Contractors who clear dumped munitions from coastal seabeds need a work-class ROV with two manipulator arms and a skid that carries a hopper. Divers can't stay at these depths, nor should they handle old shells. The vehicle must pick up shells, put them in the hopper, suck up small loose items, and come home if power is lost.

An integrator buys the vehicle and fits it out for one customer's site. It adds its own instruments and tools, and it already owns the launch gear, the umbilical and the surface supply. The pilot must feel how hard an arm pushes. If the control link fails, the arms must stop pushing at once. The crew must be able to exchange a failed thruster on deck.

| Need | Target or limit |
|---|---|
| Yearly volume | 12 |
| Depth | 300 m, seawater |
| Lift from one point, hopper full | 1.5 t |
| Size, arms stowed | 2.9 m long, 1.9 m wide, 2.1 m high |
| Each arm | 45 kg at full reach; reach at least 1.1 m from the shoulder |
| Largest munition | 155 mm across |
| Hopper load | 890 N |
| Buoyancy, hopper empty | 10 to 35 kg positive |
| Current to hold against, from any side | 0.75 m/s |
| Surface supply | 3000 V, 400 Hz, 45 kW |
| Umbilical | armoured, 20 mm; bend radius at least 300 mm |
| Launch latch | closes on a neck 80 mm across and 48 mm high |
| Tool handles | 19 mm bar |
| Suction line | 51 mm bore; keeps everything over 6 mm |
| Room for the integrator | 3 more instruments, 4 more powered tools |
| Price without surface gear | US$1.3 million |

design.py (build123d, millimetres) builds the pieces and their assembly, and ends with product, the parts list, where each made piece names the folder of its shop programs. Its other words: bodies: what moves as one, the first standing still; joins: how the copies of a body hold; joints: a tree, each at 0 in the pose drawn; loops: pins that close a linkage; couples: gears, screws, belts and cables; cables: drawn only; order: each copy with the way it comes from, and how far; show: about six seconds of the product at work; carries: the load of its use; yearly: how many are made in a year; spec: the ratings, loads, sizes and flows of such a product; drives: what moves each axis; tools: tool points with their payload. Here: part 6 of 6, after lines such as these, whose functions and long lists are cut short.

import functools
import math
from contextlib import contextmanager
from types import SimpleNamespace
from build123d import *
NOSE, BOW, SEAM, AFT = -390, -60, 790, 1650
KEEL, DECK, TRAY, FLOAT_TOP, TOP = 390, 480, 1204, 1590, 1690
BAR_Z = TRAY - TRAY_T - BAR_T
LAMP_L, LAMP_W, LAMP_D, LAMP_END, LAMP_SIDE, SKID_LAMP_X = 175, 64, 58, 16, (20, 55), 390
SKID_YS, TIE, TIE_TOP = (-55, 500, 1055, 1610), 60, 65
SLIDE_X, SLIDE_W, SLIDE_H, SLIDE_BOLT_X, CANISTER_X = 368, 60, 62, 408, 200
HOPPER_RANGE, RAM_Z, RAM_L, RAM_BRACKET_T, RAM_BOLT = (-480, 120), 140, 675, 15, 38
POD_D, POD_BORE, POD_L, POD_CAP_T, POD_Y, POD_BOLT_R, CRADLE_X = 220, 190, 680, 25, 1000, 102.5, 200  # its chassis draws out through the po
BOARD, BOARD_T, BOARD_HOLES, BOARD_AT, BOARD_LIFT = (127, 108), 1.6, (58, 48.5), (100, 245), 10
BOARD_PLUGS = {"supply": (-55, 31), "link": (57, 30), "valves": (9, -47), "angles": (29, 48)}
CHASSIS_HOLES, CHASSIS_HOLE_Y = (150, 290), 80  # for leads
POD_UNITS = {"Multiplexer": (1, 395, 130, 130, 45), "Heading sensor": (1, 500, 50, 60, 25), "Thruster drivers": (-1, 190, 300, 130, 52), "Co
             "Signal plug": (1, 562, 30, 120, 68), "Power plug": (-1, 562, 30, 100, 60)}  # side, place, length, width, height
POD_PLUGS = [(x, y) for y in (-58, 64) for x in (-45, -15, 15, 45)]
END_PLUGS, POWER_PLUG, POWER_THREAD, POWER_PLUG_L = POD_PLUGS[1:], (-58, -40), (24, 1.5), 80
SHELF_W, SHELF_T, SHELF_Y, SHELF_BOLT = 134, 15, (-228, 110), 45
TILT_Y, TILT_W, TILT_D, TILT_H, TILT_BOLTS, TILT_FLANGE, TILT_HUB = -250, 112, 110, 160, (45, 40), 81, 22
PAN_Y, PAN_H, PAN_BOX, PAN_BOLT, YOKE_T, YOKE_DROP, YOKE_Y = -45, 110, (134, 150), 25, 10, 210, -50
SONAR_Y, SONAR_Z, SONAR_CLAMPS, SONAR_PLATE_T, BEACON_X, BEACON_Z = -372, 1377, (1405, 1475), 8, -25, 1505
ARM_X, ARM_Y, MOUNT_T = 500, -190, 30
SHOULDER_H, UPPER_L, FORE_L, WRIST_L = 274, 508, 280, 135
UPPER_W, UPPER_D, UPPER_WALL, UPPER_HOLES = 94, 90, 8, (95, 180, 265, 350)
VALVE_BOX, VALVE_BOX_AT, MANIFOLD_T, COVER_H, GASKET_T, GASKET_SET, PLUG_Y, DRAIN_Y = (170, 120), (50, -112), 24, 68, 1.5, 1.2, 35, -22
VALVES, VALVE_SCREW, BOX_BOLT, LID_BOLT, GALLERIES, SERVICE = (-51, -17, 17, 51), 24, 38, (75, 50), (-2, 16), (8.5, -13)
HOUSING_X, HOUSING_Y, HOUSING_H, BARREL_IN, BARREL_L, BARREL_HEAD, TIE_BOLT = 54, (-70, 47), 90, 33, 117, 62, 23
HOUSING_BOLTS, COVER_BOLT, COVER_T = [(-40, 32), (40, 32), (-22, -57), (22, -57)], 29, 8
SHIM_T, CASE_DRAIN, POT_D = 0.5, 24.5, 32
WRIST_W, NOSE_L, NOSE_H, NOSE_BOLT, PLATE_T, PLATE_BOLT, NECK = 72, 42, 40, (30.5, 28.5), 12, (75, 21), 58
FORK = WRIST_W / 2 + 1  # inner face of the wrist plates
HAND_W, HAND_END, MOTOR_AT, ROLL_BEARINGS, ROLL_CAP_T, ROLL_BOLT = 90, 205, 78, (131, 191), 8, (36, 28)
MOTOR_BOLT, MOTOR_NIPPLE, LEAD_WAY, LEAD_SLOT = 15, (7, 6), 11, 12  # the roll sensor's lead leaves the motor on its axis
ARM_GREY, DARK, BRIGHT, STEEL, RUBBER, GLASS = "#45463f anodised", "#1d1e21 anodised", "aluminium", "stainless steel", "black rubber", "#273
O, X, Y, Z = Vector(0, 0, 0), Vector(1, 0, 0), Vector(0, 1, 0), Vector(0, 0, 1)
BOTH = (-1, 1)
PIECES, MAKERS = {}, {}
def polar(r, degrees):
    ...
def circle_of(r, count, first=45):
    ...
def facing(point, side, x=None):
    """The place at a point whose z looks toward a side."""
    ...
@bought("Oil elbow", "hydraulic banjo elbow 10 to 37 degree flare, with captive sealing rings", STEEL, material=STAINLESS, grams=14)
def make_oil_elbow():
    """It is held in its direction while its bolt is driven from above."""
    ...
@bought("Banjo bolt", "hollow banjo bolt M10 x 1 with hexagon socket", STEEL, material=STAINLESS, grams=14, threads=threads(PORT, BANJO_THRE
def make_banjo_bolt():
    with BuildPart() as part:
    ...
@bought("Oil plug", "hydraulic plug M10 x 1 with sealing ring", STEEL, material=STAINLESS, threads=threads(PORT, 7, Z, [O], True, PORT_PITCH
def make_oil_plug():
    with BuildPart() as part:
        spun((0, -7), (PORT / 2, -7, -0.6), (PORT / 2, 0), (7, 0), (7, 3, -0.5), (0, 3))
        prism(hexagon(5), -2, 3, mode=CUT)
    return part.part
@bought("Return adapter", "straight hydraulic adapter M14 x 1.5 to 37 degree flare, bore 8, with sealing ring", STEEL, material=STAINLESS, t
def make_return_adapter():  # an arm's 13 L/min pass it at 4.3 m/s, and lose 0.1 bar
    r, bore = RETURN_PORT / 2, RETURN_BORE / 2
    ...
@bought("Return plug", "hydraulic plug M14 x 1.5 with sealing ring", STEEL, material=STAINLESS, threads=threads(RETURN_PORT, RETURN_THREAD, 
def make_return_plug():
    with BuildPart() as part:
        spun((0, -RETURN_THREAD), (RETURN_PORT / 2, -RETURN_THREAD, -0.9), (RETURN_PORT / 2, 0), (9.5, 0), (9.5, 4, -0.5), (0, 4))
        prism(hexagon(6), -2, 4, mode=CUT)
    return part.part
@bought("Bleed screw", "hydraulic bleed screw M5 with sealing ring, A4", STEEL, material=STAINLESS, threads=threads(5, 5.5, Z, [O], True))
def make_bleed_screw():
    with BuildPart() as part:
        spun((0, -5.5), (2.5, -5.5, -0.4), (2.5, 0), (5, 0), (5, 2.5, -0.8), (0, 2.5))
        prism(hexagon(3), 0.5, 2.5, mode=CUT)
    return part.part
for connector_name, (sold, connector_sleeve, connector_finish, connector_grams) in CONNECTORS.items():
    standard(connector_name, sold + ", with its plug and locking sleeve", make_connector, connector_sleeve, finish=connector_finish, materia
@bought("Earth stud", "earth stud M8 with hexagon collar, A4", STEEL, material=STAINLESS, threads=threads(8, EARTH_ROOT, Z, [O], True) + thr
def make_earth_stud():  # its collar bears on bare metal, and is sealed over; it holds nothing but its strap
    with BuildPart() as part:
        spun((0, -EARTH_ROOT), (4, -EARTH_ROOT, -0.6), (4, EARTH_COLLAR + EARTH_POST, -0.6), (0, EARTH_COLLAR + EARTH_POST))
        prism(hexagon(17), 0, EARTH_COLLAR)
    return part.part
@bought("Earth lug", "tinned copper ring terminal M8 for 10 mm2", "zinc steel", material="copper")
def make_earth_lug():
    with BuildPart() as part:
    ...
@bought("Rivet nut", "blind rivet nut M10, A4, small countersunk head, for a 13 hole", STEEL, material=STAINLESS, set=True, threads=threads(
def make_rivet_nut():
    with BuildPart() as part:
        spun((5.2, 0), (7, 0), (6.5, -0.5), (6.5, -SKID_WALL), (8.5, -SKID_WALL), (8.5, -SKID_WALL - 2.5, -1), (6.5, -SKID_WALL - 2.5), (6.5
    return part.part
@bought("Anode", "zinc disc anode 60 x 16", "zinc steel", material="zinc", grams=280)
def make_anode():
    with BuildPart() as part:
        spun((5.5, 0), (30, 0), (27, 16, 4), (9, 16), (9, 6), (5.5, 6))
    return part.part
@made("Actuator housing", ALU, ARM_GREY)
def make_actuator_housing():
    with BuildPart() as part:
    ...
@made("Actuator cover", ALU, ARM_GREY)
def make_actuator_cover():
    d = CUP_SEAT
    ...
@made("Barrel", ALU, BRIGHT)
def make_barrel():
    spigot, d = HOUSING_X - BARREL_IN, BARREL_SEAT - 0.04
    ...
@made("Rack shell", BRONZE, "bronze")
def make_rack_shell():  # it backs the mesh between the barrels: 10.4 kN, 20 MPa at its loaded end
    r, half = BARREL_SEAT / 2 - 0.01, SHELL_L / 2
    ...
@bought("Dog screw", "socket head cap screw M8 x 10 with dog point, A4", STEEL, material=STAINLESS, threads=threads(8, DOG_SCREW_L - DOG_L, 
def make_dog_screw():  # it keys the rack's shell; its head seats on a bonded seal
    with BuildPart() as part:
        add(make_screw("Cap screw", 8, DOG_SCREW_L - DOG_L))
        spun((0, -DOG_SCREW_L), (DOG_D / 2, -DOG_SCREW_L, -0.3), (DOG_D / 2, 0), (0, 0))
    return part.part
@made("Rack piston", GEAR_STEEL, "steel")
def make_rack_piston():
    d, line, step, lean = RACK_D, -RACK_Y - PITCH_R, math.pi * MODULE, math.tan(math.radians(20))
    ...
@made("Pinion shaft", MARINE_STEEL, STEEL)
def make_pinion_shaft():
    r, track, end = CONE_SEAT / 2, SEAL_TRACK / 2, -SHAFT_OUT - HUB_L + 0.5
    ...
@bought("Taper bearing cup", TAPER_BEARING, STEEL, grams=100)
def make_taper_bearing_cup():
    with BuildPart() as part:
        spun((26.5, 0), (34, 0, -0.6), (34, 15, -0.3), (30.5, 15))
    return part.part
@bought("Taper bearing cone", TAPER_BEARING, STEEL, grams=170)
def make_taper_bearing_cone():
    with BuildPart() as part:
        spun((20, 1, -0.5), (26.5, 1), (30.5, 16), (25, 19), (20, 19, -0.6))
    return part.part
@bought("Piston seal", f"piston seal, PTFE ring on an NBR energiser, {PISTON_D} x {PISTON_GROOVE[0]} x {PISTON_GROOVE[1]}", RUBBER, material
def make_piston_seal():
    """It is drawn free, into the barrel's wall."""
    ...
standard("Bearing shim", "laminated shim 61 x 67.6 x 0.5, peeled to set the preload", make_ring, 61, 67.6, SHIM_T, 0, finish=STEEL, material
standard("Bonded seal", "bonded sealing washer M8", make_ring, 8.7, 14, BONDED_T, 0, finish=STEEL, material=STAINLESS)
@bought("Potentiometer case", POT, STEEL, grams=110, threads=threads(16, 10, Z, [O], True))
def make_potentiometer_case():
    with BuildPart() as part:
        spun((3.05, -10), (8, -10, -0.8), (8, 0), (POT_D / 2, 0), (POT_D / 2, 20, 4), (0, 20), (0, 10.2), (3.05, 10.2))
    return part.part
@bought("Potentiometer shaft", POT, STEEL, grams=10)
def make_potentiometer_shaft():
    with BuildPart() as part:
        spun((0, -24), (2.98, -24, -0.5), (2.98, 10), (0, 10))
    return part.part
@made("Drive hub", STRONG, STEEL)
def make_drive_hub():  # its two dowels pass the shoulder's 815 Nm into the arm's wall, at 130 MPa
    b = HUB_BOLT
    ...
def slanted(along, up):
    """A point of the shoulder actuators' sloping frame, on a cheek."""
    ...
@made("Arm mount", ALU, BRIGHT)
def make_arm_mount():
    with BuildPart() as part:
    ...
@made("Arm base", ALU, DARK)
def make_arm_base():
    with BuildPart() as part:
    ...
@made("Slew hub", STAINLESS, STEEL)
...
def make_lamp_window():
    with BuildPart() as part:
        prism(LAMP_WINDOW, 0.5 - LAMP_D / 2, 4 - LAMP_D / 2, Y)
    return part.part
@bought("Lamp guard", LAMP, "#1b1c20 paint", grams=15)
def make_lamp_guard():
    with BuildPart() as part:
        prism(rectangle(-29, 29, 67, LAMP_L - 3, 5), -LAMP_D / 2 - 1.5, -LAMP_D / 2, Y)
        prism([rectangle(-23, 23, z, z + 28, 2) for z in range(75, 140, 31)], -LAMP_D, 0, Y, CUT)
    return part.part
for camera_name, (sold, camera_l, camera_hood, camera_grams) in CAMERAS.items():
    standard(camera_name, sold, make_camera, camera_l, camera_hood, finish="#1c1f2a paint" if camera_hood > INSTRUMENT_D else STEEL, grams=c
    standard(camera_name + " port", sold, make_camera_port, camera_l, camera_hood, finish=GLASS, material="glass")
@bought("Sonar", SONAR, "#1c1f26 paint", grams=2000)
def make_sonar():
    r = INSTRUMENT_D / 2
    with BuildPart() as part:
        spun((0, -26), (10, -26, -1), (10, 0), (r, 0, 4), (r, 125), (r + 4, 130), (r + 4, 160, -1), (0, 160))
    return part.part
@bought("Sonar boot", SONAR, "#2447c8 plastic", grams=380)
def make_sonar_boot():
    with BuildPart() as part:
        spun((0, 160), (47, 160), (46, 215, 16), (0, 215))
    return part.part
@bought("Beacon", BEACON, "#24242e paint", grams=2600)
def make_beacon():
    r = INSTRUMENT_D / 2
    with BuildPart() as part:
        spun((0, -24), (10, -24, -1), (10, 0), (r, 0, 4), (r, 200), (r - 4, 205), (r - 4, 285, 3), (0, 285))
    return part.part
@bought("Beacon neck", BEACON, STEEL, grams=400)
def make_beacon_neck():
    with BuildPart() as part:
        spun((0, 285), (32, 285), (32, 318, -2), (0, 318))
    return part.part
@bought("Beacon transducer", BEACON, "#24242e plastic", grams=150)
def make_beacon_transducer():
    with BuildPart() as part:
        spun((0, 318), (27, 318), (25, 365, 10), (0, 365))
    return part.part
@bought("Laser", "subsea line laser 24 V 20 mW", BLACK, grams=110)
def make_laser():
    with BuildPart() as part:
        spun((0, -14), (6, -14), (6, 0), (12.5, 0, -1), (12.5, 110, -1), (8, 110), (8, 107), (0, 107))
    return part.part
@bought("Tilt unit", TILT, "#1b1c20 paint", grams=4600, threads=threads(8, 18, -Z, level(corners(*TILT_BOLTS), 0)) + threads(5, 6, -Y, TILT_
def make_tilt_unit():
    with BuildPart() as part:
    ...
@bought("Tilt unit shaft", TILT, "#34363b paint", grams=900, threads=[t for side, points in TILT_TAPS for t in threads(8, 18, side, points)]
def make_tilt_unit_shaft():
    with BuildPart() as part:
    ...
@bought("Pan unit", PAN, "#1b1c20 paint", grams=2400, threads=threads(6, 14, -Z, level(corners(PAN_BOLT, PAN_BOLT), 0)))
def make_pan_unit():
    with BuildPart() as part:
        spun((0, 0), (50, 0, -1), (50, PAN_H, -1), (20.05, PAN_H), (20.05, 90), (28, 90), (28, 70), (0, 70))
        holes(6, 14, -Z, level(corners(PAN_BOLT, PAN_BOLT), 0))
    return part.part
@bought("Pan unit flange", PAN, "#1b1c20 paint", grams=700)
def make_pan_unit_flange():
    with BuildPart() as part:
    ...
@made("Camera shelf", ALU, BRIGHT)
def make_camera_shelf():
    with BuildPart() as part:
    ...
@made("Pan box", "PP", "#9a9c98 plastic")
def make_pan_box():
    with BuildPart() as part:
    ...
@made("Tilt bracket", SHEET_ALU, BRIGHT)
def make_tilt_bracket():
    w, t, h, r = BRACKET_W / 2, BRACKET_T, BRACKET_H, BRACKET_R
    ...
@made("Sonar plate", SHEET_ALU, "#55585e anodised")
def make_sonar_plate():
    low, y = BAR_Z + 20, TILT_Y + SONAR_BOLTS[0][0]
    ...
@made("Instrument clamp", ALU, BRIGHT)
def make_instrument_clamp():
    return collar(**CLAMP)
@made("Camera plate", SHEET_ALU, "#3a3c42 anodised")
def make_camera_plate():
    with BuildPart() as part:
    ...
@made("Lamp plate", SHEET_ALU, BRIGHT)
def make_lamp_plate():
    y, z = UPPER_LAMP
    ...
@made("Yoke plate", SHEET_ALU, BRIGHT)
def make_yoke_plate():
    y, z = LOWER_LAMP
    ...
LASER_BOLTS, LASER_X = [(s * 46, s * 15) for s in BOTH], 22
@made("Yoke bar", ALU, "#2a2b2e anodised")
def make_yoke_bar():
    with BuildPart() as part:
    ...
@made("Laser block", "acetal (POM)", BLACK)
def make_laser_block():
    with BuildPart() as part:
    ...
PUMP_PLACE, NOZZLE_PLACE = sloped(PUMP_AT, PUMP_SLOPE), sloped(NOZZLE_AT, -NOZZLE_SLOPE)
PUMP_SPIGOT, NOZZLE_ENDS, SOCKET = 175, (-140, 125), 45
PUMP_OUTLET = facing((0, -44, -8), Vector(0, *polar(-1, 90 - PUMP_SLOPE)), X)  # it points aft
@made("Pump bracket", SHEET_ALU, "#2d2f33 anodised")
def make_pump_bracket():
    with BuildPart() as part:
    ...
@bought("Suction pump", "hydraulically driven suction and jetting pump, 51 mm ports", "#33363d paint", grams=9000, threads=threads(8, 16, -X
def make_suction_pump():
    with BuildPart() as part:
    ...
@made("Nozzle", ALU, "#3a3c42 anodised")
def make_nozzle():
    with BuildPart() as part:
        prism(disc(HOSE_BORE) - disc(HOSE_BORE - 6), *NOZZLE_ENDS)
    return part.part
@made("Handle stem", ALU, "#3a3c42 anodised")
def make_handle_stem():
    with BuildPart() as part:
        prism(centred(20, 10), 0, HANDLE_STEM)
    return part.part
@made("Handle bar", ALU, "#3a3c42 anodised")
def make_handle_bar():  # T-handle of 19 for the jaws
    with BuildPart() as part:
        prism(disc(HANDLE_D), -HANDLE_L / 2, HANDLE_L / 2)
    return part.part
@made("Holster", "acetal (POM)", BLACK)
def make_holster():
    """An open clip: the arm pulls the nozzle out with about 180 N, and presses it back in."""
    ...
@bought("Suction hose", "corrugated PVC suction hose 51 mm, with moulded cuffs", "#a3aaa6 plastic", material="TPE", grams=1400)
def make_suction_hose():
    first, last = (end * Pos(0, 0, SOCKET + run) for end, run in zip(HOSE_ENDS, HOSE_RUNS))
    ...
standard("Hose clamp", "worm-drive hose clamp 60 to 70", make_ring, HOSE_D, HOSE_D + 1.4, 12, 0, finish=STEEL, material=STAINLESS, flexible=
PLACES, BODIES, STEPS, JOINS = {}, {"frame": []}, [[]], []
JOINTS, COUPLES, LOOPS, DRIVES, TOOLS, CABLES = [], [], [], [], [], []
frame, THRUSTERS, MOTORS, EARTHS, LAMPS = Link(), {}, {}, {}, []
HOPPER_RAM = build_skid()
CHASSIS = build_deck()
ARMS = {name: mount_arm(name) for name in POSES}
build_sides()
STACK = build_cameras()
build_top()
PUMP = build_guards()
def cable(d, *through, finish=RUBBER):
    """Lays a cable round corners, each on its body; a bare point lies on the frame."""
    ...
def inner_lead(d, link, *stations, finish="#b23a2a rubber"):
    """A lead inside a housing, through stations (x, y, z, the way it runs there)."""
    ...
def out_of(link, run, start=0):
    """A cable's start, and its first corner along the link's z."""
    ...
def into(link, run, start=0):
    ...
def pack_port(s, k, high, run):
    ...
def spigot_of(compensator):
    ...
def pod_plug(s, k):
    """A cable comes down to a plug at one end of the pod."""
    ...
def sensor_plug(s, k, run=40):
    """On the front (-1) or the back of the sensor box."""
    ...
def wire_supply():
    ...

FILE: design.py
def wire_pod():
    """The harness on the chassis: boards and multiplexer lie above it, drivers and converter below.
    The far cap's leads end in two plugs on the chassis, and each has a coil of slack, so that the cap comes away far enough to pull them."""
    side, (near, far) = CHASSIS_HOLE_Y + 2, CHASSIS_HOLES
    lead = lambda d, *stations: inner_lead(d, CHASSIS, *stations)
    ends = {name: (x - length / 2, x + length / 2) for name, (_, x, length, _, _) in POD_UNITS.items()}
    mux, heading, drivers, converter, plugs, _ = ends.values()
    lanes = [(-x, z) for x, z in POD_PLUGS]
    lid = lambda y, z: [(-POD_CAP_T - 10, y, z, X), (1, y, z, X)]
    end = lambda y, z: [(plugs[0], y, z, -X), (plugs[0] - 6, y, z, -X)]
    back = lambda stations: [(*at, -way) for *at, way in stations[::-1]]
    up = lambda x: [(x, side, -10, Z), (x, side, 18, Z)]
    down = lambda x: [(x, -side, 24, -Z), (x, -side, -16, -Z), (x, -65, -32, Y)]

    def slack(d, start, finish, r):
        first = math.degrees(math.atan2(finish[1], finish[0]))
        coil = [(plugs[1] + 52 - 8 * k, *polar(r, first + 72 * k), Vector(-0.1, *polar(1, first + 72 * k + 90))) for k in range(1, 5)]
        lead(d, (POD_L - 5, *start, -X), (POD_L - 39, *start, -X), *coil, (plugs[1], *finish, -X))

    for k, y in enumerate((-45, -36)):  # both poles of the 600 V
        slack(8, (POWER_PLUG[0] - 4.5 + 9 * k, POWER_PLUG[1]), (y, -58), 82 - 9 * k)
        lead(8, *end(y, -58), (converter[0], y, -58, -X), (drivers[1], y, -49, -X))
    for k, lane in enumerate([lanes[1], *lanes[4:]]):
        slack(4, lane, lane, 66 - 4 * k)
    lead(5, (drivers[1], -15, -28, X), (converter[0], -15, -28, X))
    lead(5, *lid(*lanes[3]), (drivers[0], lanes[3][0], -48, X))  # thrusters
    for k, (y, z) in enumerate(lanes[5:]):
        lead(4, *lid(y, z), (near - 70, y - 10, z, X), *down(near + 4.2 * (1 - k)))
        lead(4, *end(y, z), (far + 70, y - 10, z, -X), *down(far + 4.2 * (k - 1)))
    lead(4, (plugs[0], lanes[1][0], -42, -X), (converter[1], lanes[1][0], -42, -X))  # 24 V to the sensor box and the valve pack
    for y, z in lanes[:2]:
        lead(4, *lid(y, z), (drivers[0] + 30, 54 + y / 8, z - 3, X), (drivers[1] - 4, 54 + y / 8, z - 3, X), (converter[0], 40 + y / 8, -44, X))
    for k, (y, z) in enumerate(lanes[:3] + [(0, 0)]):  # fibres, signals, level switches and depth sensor
        slack(3, (y, z), (y, 36), 46 - 3 * k)
        lead(3, *end(y, 36), (mux[1], y, 36, -X))
    for k, (y, z) in enumerate(lanes[:3]):
        lead(3, *lid(y, z), (drivers[0] + 32, 63, z - 3, X), (near - 40, 64, z - 3, X), (near + 4 * k - 4, side, -28, Z), (near + 4 * k - 4, side, 18, Z), (near + 50, 60 - 4 * k, 40, X), (mux[0], 58 - 4 * k, 40, X))
    lead(3, (heading[0], -20, 15, -X), (mux[1], -20, 15, -X))
    from_converter = lambda k: [(converter[0] + 24 + 6 * k, 55, -26 - 4 * k, Y), (converter[0], side - 4, -26 - 4 * k, -X), (far + 28, side - 1, -26 - 4 * k, -X), *up(far + 1.5 - 3 * k)]
    lead(3, *from_converter(0), (far + 22, 56, 30, X - Y), (mux[0], 44, 30, X))
    lead(3, (drivers[1] - 22, 65, -16, Y), (drivers[1] - 34, side - 2, -16, -X), (far + 4.5, side, -4, Z), (far + 4.5, side, 12, Z), (far + 22, 68, 24, X - Y), (mux[0], 60, 24, X))  # speeds and safe torque off
    for k, (x0, cap, way) in enumerate(zip(BOARD_AT, (lid, end), (-X, X))):
        plug = lambda name, rise: [(x0 + BOARD_PLUGS[name][0], BOARD_PLUGS[name][1], BOARD_LIFT + BOARD_T + z, Z) for z in (5, rise)]
        x, y, *_ = plug("supply", 0)[0]
        lead(3, *from_converter(2 - k), (far - 35, 58, 48, -X), (x + 16, y, 48, -X), *back(plug("supply", 20)))
        x, y, *_ = plug("link", 0)[0]
        lead(3, *plug("link", 10), (x + 14, y - 4, 36, X), (mux[0], y - 14 + 8 * k, 36, X))
        for name, d in (("valves", 5), ("angles", 4)):
            x, y, *_ = plug(name, 0)[0]
            lead(d, *plug(name, 24), (x + 22 * way.X, y, 57, way), *back(cap(*lanes[4])))


def wire_tools():
    for k, along in enumerate((RAM_L - 22, 22)):  # hopper cylinder
        x = RAM_HOLE[0] - 8 + 16 * k
        cable(10, *pack_port(1, 6 + k, 0, 45), (590 - 14 * k, 700, 540), (560 - 14 * k, 865 - 14 * k, 560), (x, 865 - 14 * k, 560), (x, RAM_HOLE[1], 530), (x, RAM_HOLE[1], 330),
              HOPPER_RAM.via(0, 150 + 40 * k, along), HOPPER_RAM.via(0, 29, along))
        cable(10, *pack_port(1, k, 1, 135 + 14 * k), (690 + 14 * k, 100, 600), *into(PUMP.at(Pos(24 * k - 12, 0) * Rot(180, 0, 0)), 60, 170))
    for s in BOTH:  # the pump discharges into both canisters; the Y in the hose is drawn as two hoses that meet
        inlet = [(s * CANISTER_X, SKID_YS[2] - 90, TIE_TOP + 170), (s * CANISTER_X, SKID_YS[2] + 10, TIE_TOP + 170)]
        if s > 0:
            cable(54, *out_of(PUMP.at(PUMP_OUTLET), 190, 110), (770, 300, 760), (HOSE_HOLE[0], HOSE_HOLE[1] - 8, 810), (HOSE_HOLE[0], HOSE_HOLE[1] - 14, 235), (HOSE_HOLE[0], 930, 235), *inlet)
        else:
            cable(54, (HOSE_HOLE[0], 700, 235), (HOSE_HOLE[0], 925, 300), (-CANISTER_X, 925, 235), inlet[1])


def wire_sensors():
    lead = lambda lamp_link, run=35: [lamp_link.via(0, LAMP_D / 2 + 14, 36), lamp_link.via(0, LAMP_D / 2 + 14 + run, 36)]
    tail = lambda link, at, run=35: out_of(link, -run, at)
    skid_lamps, (lower_lamp, upper_lamp), brow_lamps = LAMPS[:2], LAMPS[2:4], LAMPS[4:]
    over_float = lambda x: [(x, -120, FLOAT_TOP + 20), (x, 40, FLOAT_TOP + 6), (x, 680, FLOAT_TOP + 8), (x, SEAM - 33, FLOAT_TOP + 15), (x, SEAM - 33, 1500), (x, SEAM - 33, 1180), (x, SEAM - 33, 1110), (x, 440, 1110)]
    for s, skid_lamp, brow_lamp in zip(BOTH, skid_lamps, brow_lamps):
        cable(8, *lead(skid_lamp, 45), (s * 448, HOSE_HOLE[1] + 14, 350), (s * 448, HOSE_HOLE[1] + 14, 530), (s * 260, 300, 600), (s * 232, 380, 800), (s * 225, 450, 1100), *sensor_plug(1, 11 if s > 0 else 6, 75))
        cable(8, *lead(brow_lamp), *over_float(s * 160), *sensor_plug(1, 10 if s > 0 else 7, 30))
    cable(8, *tail(STACK.beacon, -24, 30), (BEACON_X - 70, -250, 1440), (-130, -190, 1590), *over_float(-145), *sensor_plug(1, 8, 30))
    upper, lower, swing = STACK.upper, STACK.lower, STACK.swing
    beside = lambda s, k: [(s * (100 + 11 * k), -20, 1110), (s * (100 + 11 * k), 120, 1110)]
    cable(8, *tail(STACK.wide, -28, 50), upper.via(150, 270, -130), (150, -90, 1400), (120, -80, 1200), *beside(1, 0), *sensor_plug(-1, 5))
    cable(8, *lead(upper_lamp), (-150, -110, 1290), (-120, -80, 1200), *beside(-1, 0), *sensor_plug(-1, 0))
    cable(8, *tail(STACK.sonar, -26, 25), (-80, SONAR_Y - 10, 1290), (-84, -362, 1180), (-100, -160, 1110), *beside(-1, 1), *sensor_plug(-1, 1))
    cable(8, (0, TILT_Y + TILT_D / 2 - 1, BAR_Z + 60), (0, -130, BAR_Z + 60), (-90, -100, 1190), *beside(-1, 2), *sensor_plug(-1, 2))
    cable(8, (0, PAN_Y, BAR_Z - SHELF_T), (0, PAN_Y, BAR_Z + 16), (50, PAN_Y - 10, BAR_Z + 16), (111, PAN_Y - 25, BAR_Z + 10), *beside(1, 1), *sensor_plug(-1, 4))
    cable(8, swing.via(0, TILT_D / 2 - 1, -60), swing.via(0, 240, -60), *sensor_plug(-1, 8, 55))  # a bight behind the tilt unit takes up the pan
    starts = [[STACK.bar.via(s * LASER_X, y, -41) for y in (74, 150)] for s in BOTH] + [tail(STACK.zoom, -28, 70), [*lead(lower_lamp), lower.via(123, 130, -80)], tail(STACK.small, -28)]
    for d, start, plug, (u, v) in zip((6, 6, 8, 8, 8), starts, (6, 7, 9, 10, 11), circle_of(7, 5)):  # the yoke's leads hang in one loom to starboard
        cable(d, *start, lower.via(u - 110, 130 + v, u - 130), (u - 290, 55 + v, 905), (u - 70, 90 + v, 1050 - u), *sensor_plug(-1, plug, 70))


def wire_arm(s, a):
    """Its elbow-side valves work azimuth, shoulder and elbow; the others work the wrist and the jaw. Each line has a loop for its joints' whole range."""
    wrist_box, main_box = a.boxes
    side, upper, fore, nose, block, hand = a.side, a.upper, a.fore, a.nose, a.block, a.hand
    x = s * ARM_X
    for k in range(2):
        deck_run = [(237 - 15 * k, 260, 510), (x - 110 - 25 * k, 110, 510)] if s > 0 else [(237 - 15 * k, 195 + 20 * k, 545), (-150, 200 + 20 * k, 495), (-300, 140 - 20 * k, 510), (x - 40 - 20 * k, 15 - 15 * k, 600)]
        on_turret = [side.via(-330, 220, 45), *into(main_box.feeds[1], 100)] if k else [side.via(-275, 200, 70), side.via(-150, 110, 190), *into(main_box.feeds[0], 105)]
        cable((12, 16)[k], *pack_port(-1, k, s < 0, 55 + 15 * k), *deck_run, *on_turret)  # pressure, bore 6, and return, bore 10
    for k, (d, first, last) in enumerate(((10, main_box.front[0], wrist_box.front[0]), (8, main_box.case_line[0], wrist_box.case_line[0]))):  # from box to box: pressure and drain
        cable(d, *out_of(first, 35), *[side.via(u, v, t * w) for t in (1, -1) for u, v, w in [(90 + 10 * k, 25 + 18 * k, 150 + 15 * k), (190, 25 + 12 * k, 60)][::t]], *into(last, 35))
    cable(12, *out_of(main_box.front[1], 50), *into(wrist_box.front[1], 50))  # and return
    aft_run = [(s * 325, 860, 805), (s * 260, 1085, 810)] + ([] if s > 0 else [(170, 1085, 810)])
    cable(8, *out_of(main_box.case_line[1], 45), side.via(-185, 215, 180), side.via(-250, 170, 60), (x - s * 130, 100, 580), (s * 285, 245, 580), (s * 262, 295, 760), *aft_run, (170, 1320, 810), *into(spigot_of("return"), 40))  # the cases' own drain, bore 5
    cable(10, *out_of(main_box.plugs[1], 45), side.via(-280, 260, 90), (x - s * 130, 100, 560), (s * 290, 250, 560), (s * 270, 300, 780), (s * 330, 860, 830), *pod_plug(s, 4))
    cable(10, *out_of(main_box.plugs[0], 60), *into(wrist_box.plugs[0], 60))
    for fitted in a.boxes:  # under the covers: a loom from connector to connector, and both leads of each coil
        wall, high = VALVE_BOX[0] / 2 - 10, MANIFOLD_T + GASKET_SET + COVER_H / 2
        inner_lead(4, fitted.box, (-wall, PLUG_Y, high + 3, X), (wall, PLUG_Y, high + 3, X))
        for at in VALVES:
            for z, colour in ((high - 1, "red plastic"), (high - 3.5, "black plastic")):
                inner_lead(2, fitted.box, (-wall, PLUG_Y, z, X), (at - 18, PLUG_Y, z, X), (at, 15, z, -Y), finish=colour)
    for k, port in enumerate(a.ports["azimuth"][:2]):
        t = 1 if k else -1
        behind = [a.base.via(-140, t * 150, 70), a.base.via(-295, t * 50, 30 + 20 * k), a.base.via(-295, t * 50 - 15, 130 + 20 * k), side.via(-190, 40, 90), side.via(-130, 50, 130)]
        cable(6, *out_of(port, 30), *behind, side.via(-80, 45 + 8 * k, 125), *into(main_box.service[k], 42))
    for k, port in enumerate(a.ports["elbow"][:2]):
        reach = port.place.position.Z > a.side.point(0, SHOULDER_H, 0)[2]
        at = [side.via(*slanted(-159 if reach else 159, -70), 190), side.via(*slanted(-20 if reach else 130, -205 if reach else -180), 200)]
        cable(6, *out_of(port, 30), *at, *into(main_box.service[4 + k], 100))
    for k, port in enumerate(a.ports["shoulder"][:2]):
        reach = port.place.position.Z > a.side.point(0, SHOULDER_H, 0)[2]
        at = [side.via(*slanted(-165, -90), -60), side.via(-125, 110, 20), side.via(-100, 60, 135)] if reach else [side.via(*slanted(225, -90), -90), side.via(170, 25, 60), side.via(60, 20, 140)]
        cable(6, *out_of(port, 30), *at, *into(main_box.service[2 + k], 62))

    def along_arm(k):
        """One of thirteen lines, from behind the turret through the upper arm to the forearm's hollow."""
        u, v = polar(10, 40 * k) if k < 9 else polar(3.5, 90 * k)
        loop = [side.via(225 + u, 50 + u, v), side.via(290 - u, 115 + u, v)] if s > 0 else []
        bight = [] if s > 0 else [upper.via(345 - u, y + u, -105 + v) for y in (-5, -70)]
        return [side.via(-95, 130 + u, v), side.via(110, 130 + u, v), *loop, upper.via(UPPER_HOLES[1] - u, -110, v - 4), upper.via(UPPER_HOLES[1] - u, -45, v - 6), upper.via(UPPER_HOLES[1] - u, u - 8, v - 8), upper.via(432 - v, u - 3, v - 12),
                upper.via(432 - v, u, -105 + v), *bight, fore.via(85 + v, u, -105 + v), fore.via(85 + v, u, v), fore.via(182 + u, u - 5, v)]

    sag, aside = (-175, 0) if s > 0 else (-85, -125)
    under_nose = lambda v: [fore.via(190, -75, v), nose.via(-110, sag, v + aside), nose.via(-40, sag - 20, v + aside), block.via(-40, v, -85)]
    pitch, yaw, rest = a.ports["pitch"], a.ports["yaw"], a.ports["hand"]
    ends = [[fore.via(190, t * 49, 0), port.via(0, 0, 0)] for t, port in zip(BOTH, pitch)]
    ends += [[*under_nose(-t * 12), block.via(-55, t * 80, -45), *into(port, 45)] for t, port in zip(BOTH, yaw)]
    ends += [[*under_nose(6 * k - 9), hand.via(40, 25 + 6 * k, -85), *into(port, 25 + 7 * k)] for k, port in enumerate(rest)]
    for k, (port, end) in enumerate(zip(wrist_box.service + wrist_box.drains[1:], ends)):
        cable(6, *out_of(port, 25 + 6 * k), side.via(-110, 45 + 4 * k, -112 - 6 * k) if k < 8 else side.via(-175, 125, -170), *along_arm(k), *end, finish="#c8641e rubber" if k in (2, 3) else RUBBER)  # bore 3
    plug = out_of(wrist_box.plugs[1], 40) + [side.via(-160, 170, -40)]
    groove = lambda link: [link.via(0, -75, 2 - WRIST_W / 2), link.via(0, -22, 2 - WRIST_W / 2)]
    cable(3, *plug, *along_arm(9), fore.via(190, -70, -20), *groove(nose))
    cable(3, *plug, *along_arm(10), *under_nose(-18), *groove(block))
    cable(3, *plug, *along_arm(11), *under_nose(18), hand.via(50, -75, -60), hand.via(ROLL_LEAD, -80, 0), hand.via(ROLL_LEAD, 0, 0), hand.via(MOTOR_AT - MOTOR_NIPPLE[1], 0, 0))
    if s > 0:
        from_sensor_box = [*sensor_plug(1, 9, 65)[::-1], (236, 435, 1125), (245, 330, 800), (275, 230, 590), (x - 90, 90, 600), side.via(-260, 150, -20)]
        cable(7, *from_sensor_box, *along_arm(12)[:-1], fore.via(112, 0, 0), fore.via(112, 65, 0), nose.via(35, 80, 0), block.via(-20, 0, 95), hand.via(55, 23, FORK + 19), hand.via(92, 23, FORK + 19))
    cable(5, *out_of(a.ports["elbow"][2], 35), *into(main_box.drains[1], 50))  # the gear cases' drains
    cable(5, *out_of(a.ports["shoulder"][2], 90), *into(wrist_box.drains[0], 50))
    cable(5, *out_of(a.ports["azimuth"][2], 22), *[a.base.via(CASE_DRAIN, y, -39) for y in (55, 135)], a.base.via(-110, 150, 5), a.base.via(-185, 85, 35), a.base.via(-310, 60, 50), side.via(-120, 60, 215), *into(main_box.drains[0], 100))
    top = lambda actuator, way: out_of(actuator.at(facing((0, 0, HOUSING_H + COVER_T + 10), way)), 49, POT_D / 2)
    for fitted, t in ((wrist_box, -1), (main_box, 1)):
        cable(4, *top(fitted.actuator, X * t), side.via(*slanted(-130, -70), t * 170), *into(fitted.plugs[1], 40))
    cable(4, a.base.via(0, POT_D / 2, -28), a.base.via(0, 40, -28), a.base.via(0, 55, -39), a.base.via(0, 125, -39), a.base.via(-110, 130, 5), a.base.via(-320, 70, 60), side.via(-195, 200, 70), *into(main_box.plugs[1], 40))


wire_supply()
wire_pod()
wire_tools()
wire_sensors()
for arm_side, built_arm in zip(BOTH, ARMS.values()):
    wire_arm(arm_side, built_arm)

SPIN = lambda turns: {name: 360 * turns for name in THRUSTERS}
SHOW = [{"move": {**SPIN(2), "hopper": -300, "camera tilt": -80, "zoom tilt": 30, "zoom pan": -25, "starboard shoulder": -35, "starboard elbow": 30, "starboard wrist pitch": 40, "port shoulder": 25, "port elbow": -20}, "seconds": 1.3},
        {"move": {**SPIN(3), "starboard azimuth": -15, "starboard shoulder": -95, "starboard elbow": 95, "starboard wrist pitch": 15, "starboard wrist yaw": 15, "starboard wrist roll": 90, "starboard jaw": 15,
                  "port azimuth": 20, "port wrist pitch": 60, "port wrist yaw": -30, "port wrist roll": 90}, "seconds": 1.4},
        {"move": {**SPIN(4), "starboard jaw": 4, "port jaw": -10, "hopper": 100}, "seconds": 0.8},
        {"move": {**SPIN(5), "starboard azimuth": 42, "starboard shoulder": -30, "starboard elbow": 15, "starboard wrist pitch": 20, "starboard wrist yaw": 0, "starboard wrist roll": 0, "zoom pan": 10,
                  "port azimuth": 31, "port shoulder": 76, "port elbow": -70, "port wrist pitch": 3, "port wrist yaw": 17.4, "port wrist roll": 30, "port jaw": -3}, "seconds": 1.5},
        {"move": {**SPIN(6), "starboard jaw": 15, "port azimuth": 34.5, "port shoulder": 77.1, "port elbow": -74.4}, "seconds": 0.6},
        {"move": {**SPIN(7), "hopper": -100, "starboard azimuth": 10, "camera tilt": -30, "port jaw": -9.8}, "seconds": 0.8}]

def copies(name):
    return [place * MAKERS[name]() for place in PLACES[name]]


if __name__ == "__main__":
    assembly = Compound(children=[
        *copies("Oil elbow"),  # Oil elbow
        *copies("Banjo bolt"),  # Banjo bolt
        *copies("Oil plug"),  # Oil plug
        *copies("Return adapter"),  # Return adapter
        *copies("Return plug"),  # Return plug
        *copies("Bleed screw"),  # Bleed screw
        *copies("Connector"),  # Connector
        *copies("Arm connector"),  # Arm connector
        *copies("Thruster connector"),  # Thruster connector
        *copies("Fibre connector"),  # Fibre connector
        *copies("Earth stud"),  # Earth stud
        *copies("Earth lug"),  # Earth lug
        *copies("Rivet nut"),  # Rivet nut
        *copies("Anode"),  # Anode
        *copies("Actuator housing"),  # Actuator housing
        *copies("Actuator cover"),  # Actuator cover
        *copies("Barrel"),  # Barrel
        *copies("Rack shell"),  # Rack shell
        *copies("Dog screw"),  # Dog screw
        *copies("Rack piston"),  # Rack piston
        *copies("Pinion shaft"),  # Pinion shaft
        *copies("Taper bearing cup"),  # Taper bearing cup
        *copies("Taper bearing cone"),  # Taper bearing cone
        *copies("Piston seal"),  # Piston seal
        *copies("Bearing shim"),  # Bearing shim
        *copies("Bonded seal"),  # Bonded seal
        *copies("Potentiometer case"),  # Potentiometer case
        *copies("Potentiometer shaft"),  # Potentiometer shaft
        *copies("Drive hub"),  # Drive hub
        *copies("Arm mount"),  # Arm mount
        *copies("Arm base"),  # Arm base
        *copies("Slew hub"),  # Slew hub
        *copies("Slew keeper"),  # Slew keeper
        *copies("Turret"),  # Turret
        *copies("Turret web"),  # Turret web
        *copies("Right cheek"),  # Right cheek
        *copies("Left cheek"),  # Left cheek
        *copies("Manifold"),  # Manifold
        *copies("Valve gasket"),  # Valve gasket
        *copies("Valve cover"),  # Valve cover
        *copies("Servo valve"),  # Servo valve
        *copies("Supply valve"),  # Supply valve
        *copies("Upper arm"),  # Upper arm
        *copies("Rod channel"),  # Rod channel
        *copies("Elbow crank"),  # Elbow crank
        *copies("Elbow rod"),  # Elbow rod
        *copies("Elbow pin"),  # Elbow pin
        *copies("Elbow bush"),  # Elbow bush
        *copies("Pivot cap"),  # Pivot cap
        *copies("Forearm"),  # Forearm
        *copies("Wrist block"),  # Wrist block
        *copies("Vane cover"),  # Vane cover
        *copies("Vane shaft"),  # Vane shaft
        *copies("Vane seal"),  # Vane seal
        *copies("Hub seal"),  # Hub seal
        *copies("Trunnion seal"),  # Trunnion seal
        *copies("Angle sensor"),  # Angle sensor
        *copies("Angle sensor rotor"),  # Angle sensor rotor
        *copies("Wrist plate"),  # Wrist plate
        *copies("Roll housing"),  # Roll housing
        *copies("Roll motor case"),  # Roll motor case
        *copies("Roll motor shaft"),  # Roll motor shaft
        *copies("Swivel sleeve"),  # Swivel sleeve
        *copies("Swivel seal"),  # Swivel seal
        *copies("Retaining ring"),  # Retaining ring
        *copies("Roll spindle"),  # Roll spindle
        *copies("Roll cap"),  # Roll cap
        *copies("Jaw piston"),  # Jaw piston
        *copies("Jaw gland"),  # Jaw gland
        *copies("Crosshead"),  # Crosshead
        *copies("Claw body"),  # Claw body
        *copies("Finger body"),  # Finger body
        *copies("Claw"),  # Claw
        *copies("Claw hub"),  # Claw hub
        *copies("Knuckle"),  # Knuckle
        *copies("Finger link"),  # Finger link
        *copies("Finger"),  # Finger
        *copies("Arm camera"),  # Arm camera
        *copies("Fore side frame"),  # Fore side frame
        *copies("Aft side frame"),  # Aft side frame
        *copies("Vent cover"),  # Vent cover
        *copies("Side strip"),  # Side strip
        *copies("Aft side strip"),  # Aft side strip
        *copies("Frame post"),  # Frame post
        *copies("Cross beam"),  # Cross beam
        *copies("Front beam"),  # Front beam
        *copies("Centre beam"),  # Centre beam
        *copies("Upper bar"),  # Upper bar
        *copies("Lift plate"),  # Lift plate
        *copies("Lift bullet"),  # Lift bullet
        *copies("Armour socket"),  # Armour socket
        *copies("Umbilical potting"),  # Umbilical potting
        *copies("Deck spacer"),  # Deck spacer
        *copies("Fore deck"),  # Fore deck
        *copies("Aft deck"),  # Aft deck
        *copies("Fore tray"),  # Fore tray
        *copies("Aft tray"),  # Aft tray
        *copies("Fore float core"),  # Fore float core
        *copies("Aft float core"),  # Aft float core
        *copies("Deck float core"),  # Deck float core
        *copies("Belly float core"),  # Belly float core
        *copies("Skid float core"),  # Skid float core
        *copies("Bay core"),  # Bay core
        *copies("Float pad"),  # Float pad
        *copies("Float buffer"),  # Float buffer
        *copies("Fore float"),  # Fore float
        *copies("Fore float lid"),  # Fore float lid
        *copies("Fore float liner"),  # Fore float liner
        *copies("Aft float"),  # Aft float
        *copies("Aft float lid"),  # Aft float lid
        *copies("Aft float liner"),  # Aft float liner
        *copies("Deck float"),  # Deck float
        *copies("Deck float lid"),  # Deck float lid
        *copies("Deck float liner"),  # Deck float liner
        *copies("Belly float"),  # Belly float
        *copies("Belly float lid"),  # Belly float lid
        *copies("Belly float liner"),  # Belly float liner
        *copies("Skid float"),  # Skid float
        *copies("Skid float lid"),  # Skid float lid
        *copies("Skid float liner"),  # Skid float liner
        *copies("Light bar"),  # Light bar
        *copies("Bumper"),  # Bumper
        *copies("Top hoop"),  # Top hoop
        *copies("Side guard"),  # Side guard
        *copies("Guard foot"),  # Guard foot
        *copies("Guard pole"),  # Guard pole
        *copies("Pole strap"),  # Pole strap
        *copies("Guard loop"),  # Guard loop
        *copies("Loop foot"),  # Loop foot
        *copies("Guard rod"),  # Guard rod
        *copies("Stowage block"),  # Stowage block
        *copies("Lashing hook"),  # Lashing hook
        *copies("Brow plate"),  # Brow plate
        *copies("Lamp post"),  # Lamp post
        *copies("Runner"),  # Runner
        *copies("Skid rail"),  # Skid rail
        *copies("Skid post"),  # Skid post
        *copies("Skid tie"),  # Skid tie
        *copies("Ram bracket"),  # Ram bracket
        *copies("Hopper slide"),  # Hopper slide
        *copies("Hopper floor"),  # Hopper floor
        *copies("Hopper nose"),  # Hopper nose
        *copies("Hopper cheek"),  # Hopper cheek
        *copies("Hopper side"),  # Hopper side
        *copies("Hopper back"),  # Hopper back
        *copies("Drain screen"),  # Drain screen
        *copies("Hopper cylinder"),  # Hopper cylinder
        *copies("Hopper cylinder rod"),  # Hopper cylinder rod
        *copies("Filter canister"),  # Filter canister
        *copies("Trim weight"),  # Trim weight
        *copies("Trim plate"),  # Trim plate
        *copies("Trim keeper"),  # Trim keeper
        *copies("Thruster housing"),  # Thruster housing
        *copies("Thruster cap"),  # Thruster cap
        *copies("Thruster shaft"),  # Thruster shaft
        *copies("Thrust collar"),  # Thrust collar
        *copies("Thruster stator"),  # Thruster stator
        *copies("Thruster rotor"),  # Thruster rotor
        *copies("Duct"),  # Duct
        *copies("Duct spider"),  # Duct spider
        *copies("Propeller"),  # Propeller
        *copies("Thruster saddle"),  # Thruster saddle
        *copies("Thruster foot"),  # Thruster foot
        *copies("Thruster strut"),  # Thruster strut
        *copies("Pod tube"),  # Pod tube
        *copies("Pod lid"),  # Pod lid
        *copies("Pod end"),  # Pod end
        *copies("Pod cradle"),  # Pod cradle
        *copies("Pod chassis"),  # Pod chassis
        *copies("Chassis shoe"),  # Chassis shoe
        *copies("Wedge ramp"),  # Wedge ramp
        *copies("Pod wedge"),  # Pod wedge
        *copies("Servo board"),  # Servo board
        *copies("Board spacer"),  # Board spacer
        *copies("Heat bridge"),  # Heat bridge
        *copies("Shoulder screw"),  # Shoulder screw
        *copies("Gap pad"),  # Gap pad
        *copies("Multiplexer"),  # Multiplexer
        *copies("Heading sensor"),  # Heading sensor
        *copies("Thruster drivers"),  # Thruster drivers
        *copies("Converter"),  # Converter
        *copies("Signal plug"),  # Signal plug
        *copies("Power plug"),  # Power plug
        *copies("Power connector"),  # Power connector
        *copies("Depth sensor"),  # Depth sensor
        *copies("Transformer"),  # Transformer
        *copies("Power unit"),  # Power unit
        *copies("Valve pack"),  # Valve pack
        *copies("Junction box"),  # Junction box
        *copies("Sensor box"),  # Sensor box
        *copies("Compensator"),  # Compensator
        *copies("Lamp"),  # Lamp
        *copies("Lamp window"),  # Lamp window
        *copies("Lamp guard"),  # Lamp guard
        *copies("Wide camera"),  # Wide camera
        *copies("Wide camera port"),  # Wide camera port
        *copies("Zoom camera"),  # Zoom camera
        *copies("Zoom camera port"),  # Zoom camera port
        *copies("Small camera"),  # Small camera
        *copies("Small camera port"),  # Small camera port
        *copies("Sonar"),  # Sonar
        *copies("Sonar boot"),  # Sonar boot
        *copies("Beacon"),  # Beacon
        *copies("Beacon neck"),  # Beacon neck
        *copies("Beacon transducer"),  # Beacon transducer
        *copies("Laser"),  # Laser
        *copies("Tilt unit"),  # Tilt unit
        *copies("Tilt unit shaft"),  # Tilt unit shaft
        *copies("Pan unit"),  # Pan unit
        *copies("Pan unit flange"),  # Pan unit flange
        *copies("Camera shelf"),  # Camera shelf
        *copies("Pan box"),  # Pan box
        *copies("Tilt bracket"),  # Tilt bracket
        *copies("Sonar plate"),  # Sonar plate
        *copies("Instrument clamp"),  # Instrument clamp
        *copies("Camera plate"),  # Camera plate
        *copies("Lamp plate"),  # Lamp plate
        *copies("Yoke plate"),  # Yoke plate
        *copies("Yoke bar"),  # Yoke bar
        *copies("Laser block"),  # Laser block
        *copies("Pump bracket"),  # Pump bracket
        *copies("Suction pump"),  # Suction pump
        *copies("Nozzle"),  # Nozzle
        *copies("Handle stem"),  # Handle stem
        *copies("Handle bar"),  # Handle bar
        *copies("Holster"),  # Holster
        *copies("Suction hose"),  # Suction hose
        *copies("Hose clamp"),  # Hose clamp
        *copies("Stud M10x290"),  # Stud M10x290
        *copies("Lock nut M10"),  # Lock nut M10
        *copies("Washer 10x20"),  # Washer 10x20
        *copies("Cap screw M10x65"),  # Cap screw M10x65
        *copies("Cap screw M10x30"),  # Cap screw M10x30
        *copies("Stud M10x340"),  # Stud M10x340
        *copies("Stud M10x220"),  # Stud M10x220
        *copies("Cap screw M8x30"),  # Cap screw M8x30
        *copies("Cap screw M10x20"),  # Cap screw M10x20
        *copies("Button screw M4x10"),  # Button screw M4x10
        *copies("Washer 16x56"),  # Washer 16x56
        *copies("Lock nut M16"),  # Lock nut M16
        *copies("Cap screw M10x110"),  # Cap screw M10x110
        *copies("Sunk screw M8x100"),  # Sunk screw M8x100
        *copies("Sunk screw M10x90"),  # Sunk screw M10x90
        *copies("Cap screw M10x25"),  # Cap screw M10x25
        *copies("Sunk screw M10x40"),  # Sunk screw M10x40
        *copies("Bolt M12x90"),  # Bolt M12x90
        *copies("Lock nut M12"),  # Lock nut M12
        *copies("Lock nut M8"),  # Lock nut M8
        *copies("Insert M10x20"),  # Insert M10x20
        *copies("Washer 10x44"),  # Washer 10x44
        *copies("Button screw M10x80"),  # Button screw M10x80
        *copies("Insert M5x12"),  # Insert M5x12
        *copies("Cap screw M8x40"),  # Cap screw M8x40
        *copies("O ring 186x4"),  # O ring 186x4
        *copies("Cap screw M6x16"),  # Cap screw M6x16
        *copies("Sunk screw M4x12"),  # Sunk screw M4x12
        *copies("Cap screw M4x10"),  # Cap screw M4x10
        *copies("Cap screw M3x6"),  # Cap screw M3x6
        *copies("Cap screw M4x8"),  # Cap screw M4x8
        *copies("Washer 6x18"),  # Washer 6x18
        *copies("Cap screw M6x70"),  # Cap screw M6x70
        *copies("Cap screw M6x35"),  # Cap screw M6x35
        *copies("Cap screw M10x40"),  # Cap screw M10x40
        *copies("Cap screw M10x50"),  # Cap screw M10x50
        *copies("Stud M12x500"),  # Stud M12x500
        *copies("Washer 12x37"),  # Washer 12x37
        *copies("Dowel 10x24"),  # Dowel 10x24
        *copies("Shaft seal 38x52"),  # Shaft seal 38x52
        *copies("O ring 47x2"),  # O ring 47x2
        *copies("Cap screw M8x110"),  # Cap screw M8x110
        *copies("O ring 65x2"),  # O ring 65x2
        *copies("Cap screw M6x18"),  # Cap screw M6x18
        *copies("Sunk screw M10x30"),  # Sunk screw M10x30
        *copies("Sunk screw M12x50"),  # Sunk screw M12x50
        *copies("Thrust washer 104x136"),  # Thrust washer 104x136
        *copies("Dowel 12x30"),  # Dowel 12x30
        *copies("Set screw M8x20"),  # Set screw M8x20
        *copies("Cap screw M10x35"),  # Cap screw M10x35
        *copies("Cap screw M4x25"),  # Cap screw M4x25
        *copies("Cap screw M6x80"),  # Cap screw M6x80
        *copies("Dowel 12x20"),  # Dowel 12x20
        *copies("Sunk screw M8x20"),  # Sunk screw M8x20
        *copies("Bush 45x50"),  # Bush 45x50
        *copies("Sunk screw M6x20"),  # Sunk screw M6x20
        *copies("Bush 24x27"),  # Bush 24x27
        *copies("Bush 20x23"),  # Bush 20x23
        *copies("Washer 8x30"),  # Washer 8x30
        *copies("Cap screw M8x14"),  # Cap screw M8x14
        *copies("Bush 25x28"),  # Bush 25x28
        *copies("O ring 67x2"),  # O ring 67x2
        *copies("Thrust washer 25x54"),  # Thrust washer 25x54
        *copies("Cap screw M5x20"),  # Cap screw M5x20
        *copies("Shaft seal 45x55"),  # Shaft seal 45x55
        *copies("O ring 65x1.5"),  # O ring 65x1.5
        *copies("Bearing 6908 outer"),  # Bearing 6908 outer
        *copies("Bearing 6908 inner"),  # Bearing 6908 inner
        *copies("O ring 59x2"),  # O ring 59x2
        *copies("Cap screw M5x12"),  # Cap screw M5x12
        *copies("O ring 29x2"),  # O ring 29x2
        *copies("Shaft seal 16x22"),  # Shaft seal 16x22
        *copies("Cap screw M6x14"),  # Cap screw M6x14
        *copies("Dowel 10x40"),  # Dowel 10x40
        *copies("Dowel 12x70"),  # Dowel 12x70
        *copies("Sunk screw M8x25"),  # Sunk screw M8x25
        *copies("Cap screw M8x20"),  # Cap screw M8x20
        *copies("Dowel 20x70"),  # Dowel 20x70
        *copies("Set screw M8x12"),  # Set screw M8x12
        *copies("Cap screw M12x55"),  # Cap screw M12x55
        *copies("Cap screw M10x70"),  # Cap screw M10x70
        *copies("Dowel 10x50"),  # Dowel 10x50
        *copies("Insert M10x33"),  # Insert M10x33
        *copies("Button screw M5x16"),  # Button screw M5x16
        *copies("Button screw M10x55"),  # Button screw M10x55
        *copies("Button screw M5x40"),  # Button screw M5x40
        *copies("Button screw M10x50"),  # Button screw M10x50
        *copies("Insert M12x25"),  # Insert M12x25
        *copies("Sunk screw M8x45"),  # Sunk screw M8x45
        *copies("Sunk screw M8x40"),  # Sunk screw M8x40
        *copies("Bearing 6204 outer"),  # Bearing 6204 outer
        *copies("Bearing 6204 inner"),  # Bearing 6204 inner
        *copies("O ring 97x2"),  # O ring 97x2
        *copies("Cap screw M5x22"),  # Cap screw M5x22
        *copies("Shaft seal 20x35"),  # Shaft seal 20x35
        *copies("Cap screw M10x55"),  # Cap screw M10x55
        *copies("Sunk screw M10x25"),  # Sunk screw M10x25
        *copies("Cap screw M12x30"),  # Cap screw M12x30
        *copies("Insert M10x25"),  # Insert M10x25
        *copies("Sunk screw M6x25"),  # Sunk screw M6x25
        *copies("Sunk screw M6x30"),  # Sunk screw M6x30
        *copies("Cap screw M8x25"),  # Cap screw M8x25
        *copies("Set screw M4x10"),  # Set screw M4x10
        *copies("Cap screw M6x20"),  # Cap screw M6x20
        *copies("Cap screw M5x25"),  # Cap screw M5x25
        *copies("Cap screw M8x35"),  # Cap screw M8x35
        *copies("Button screw M8x25"),  # Button screw M8x25
        *copies("Button screw M8x8"),  # Button screw M8x8
        *copies("Sunk screw M6x70"),  # Sunk screw M6x70
        *copies("Sunk screw M8x80"),  # Sunk screw M8x80
        *copies("Washer 8x16"),  # Washer 8x16
        *copies("Cap screw M8x45"),  # Cap screw M8x45
        *copies("Stud M12x460"),  # Stud M12x460
        *copies("Stud M12x395"),  # Stud M12x395
        *copies("Bolt M16x100"),  # Bolt M16x100
        *copies("Washer 10x30"),  # Washer 10x30
        *copies("Cap screw M12x35"),  # Cap screw M12x35
    ])

# Trim: it displaces 1431 kg of seawater, 22 more than it weighs with its cables, at a centre 160 over its centre of mass and 7 abaft it.
product = {
    "name": "Work-class ROV with two manipulator arms and a hopper skid",
    "yearly": 12,
    "pieces": {name: PIECES[name] for name in PLACES},
    "bodies": BODIES,
    "joins": JOINS,
    "joints": JOINTS,
    "loops": LOOPS,
    "couples": COUPLES,
    "drives": DRIVES,
    "tools": TOOLS,
    "cables": CABLES,
    "order": STEPS[0],
    "show": SHOW,
    "carries": [{"on": ["Hopper floor-1"], "newtons": 890}],
    "spec": {"grams": 1379000, "volts": 3000, "watts": 45000, "ip": 68,
             "flows": [{"of": "water", "bar": 0.5, "in": frame.at(NOZZLE_PLACE).point(0, 0, NOZZLE_ENDS[0] + 10), "out": PUMP.point(0, 0, PUMP_SPIGOT - SOCKET), "bore": 38}],  # from the nozzle into the suction pump
             "loads": [{"on": "Lift bullet-1", "newtons": 14700, "way": [0, 0, 1]}, {"in": "Barrel-1", "bar": 207}]},
}
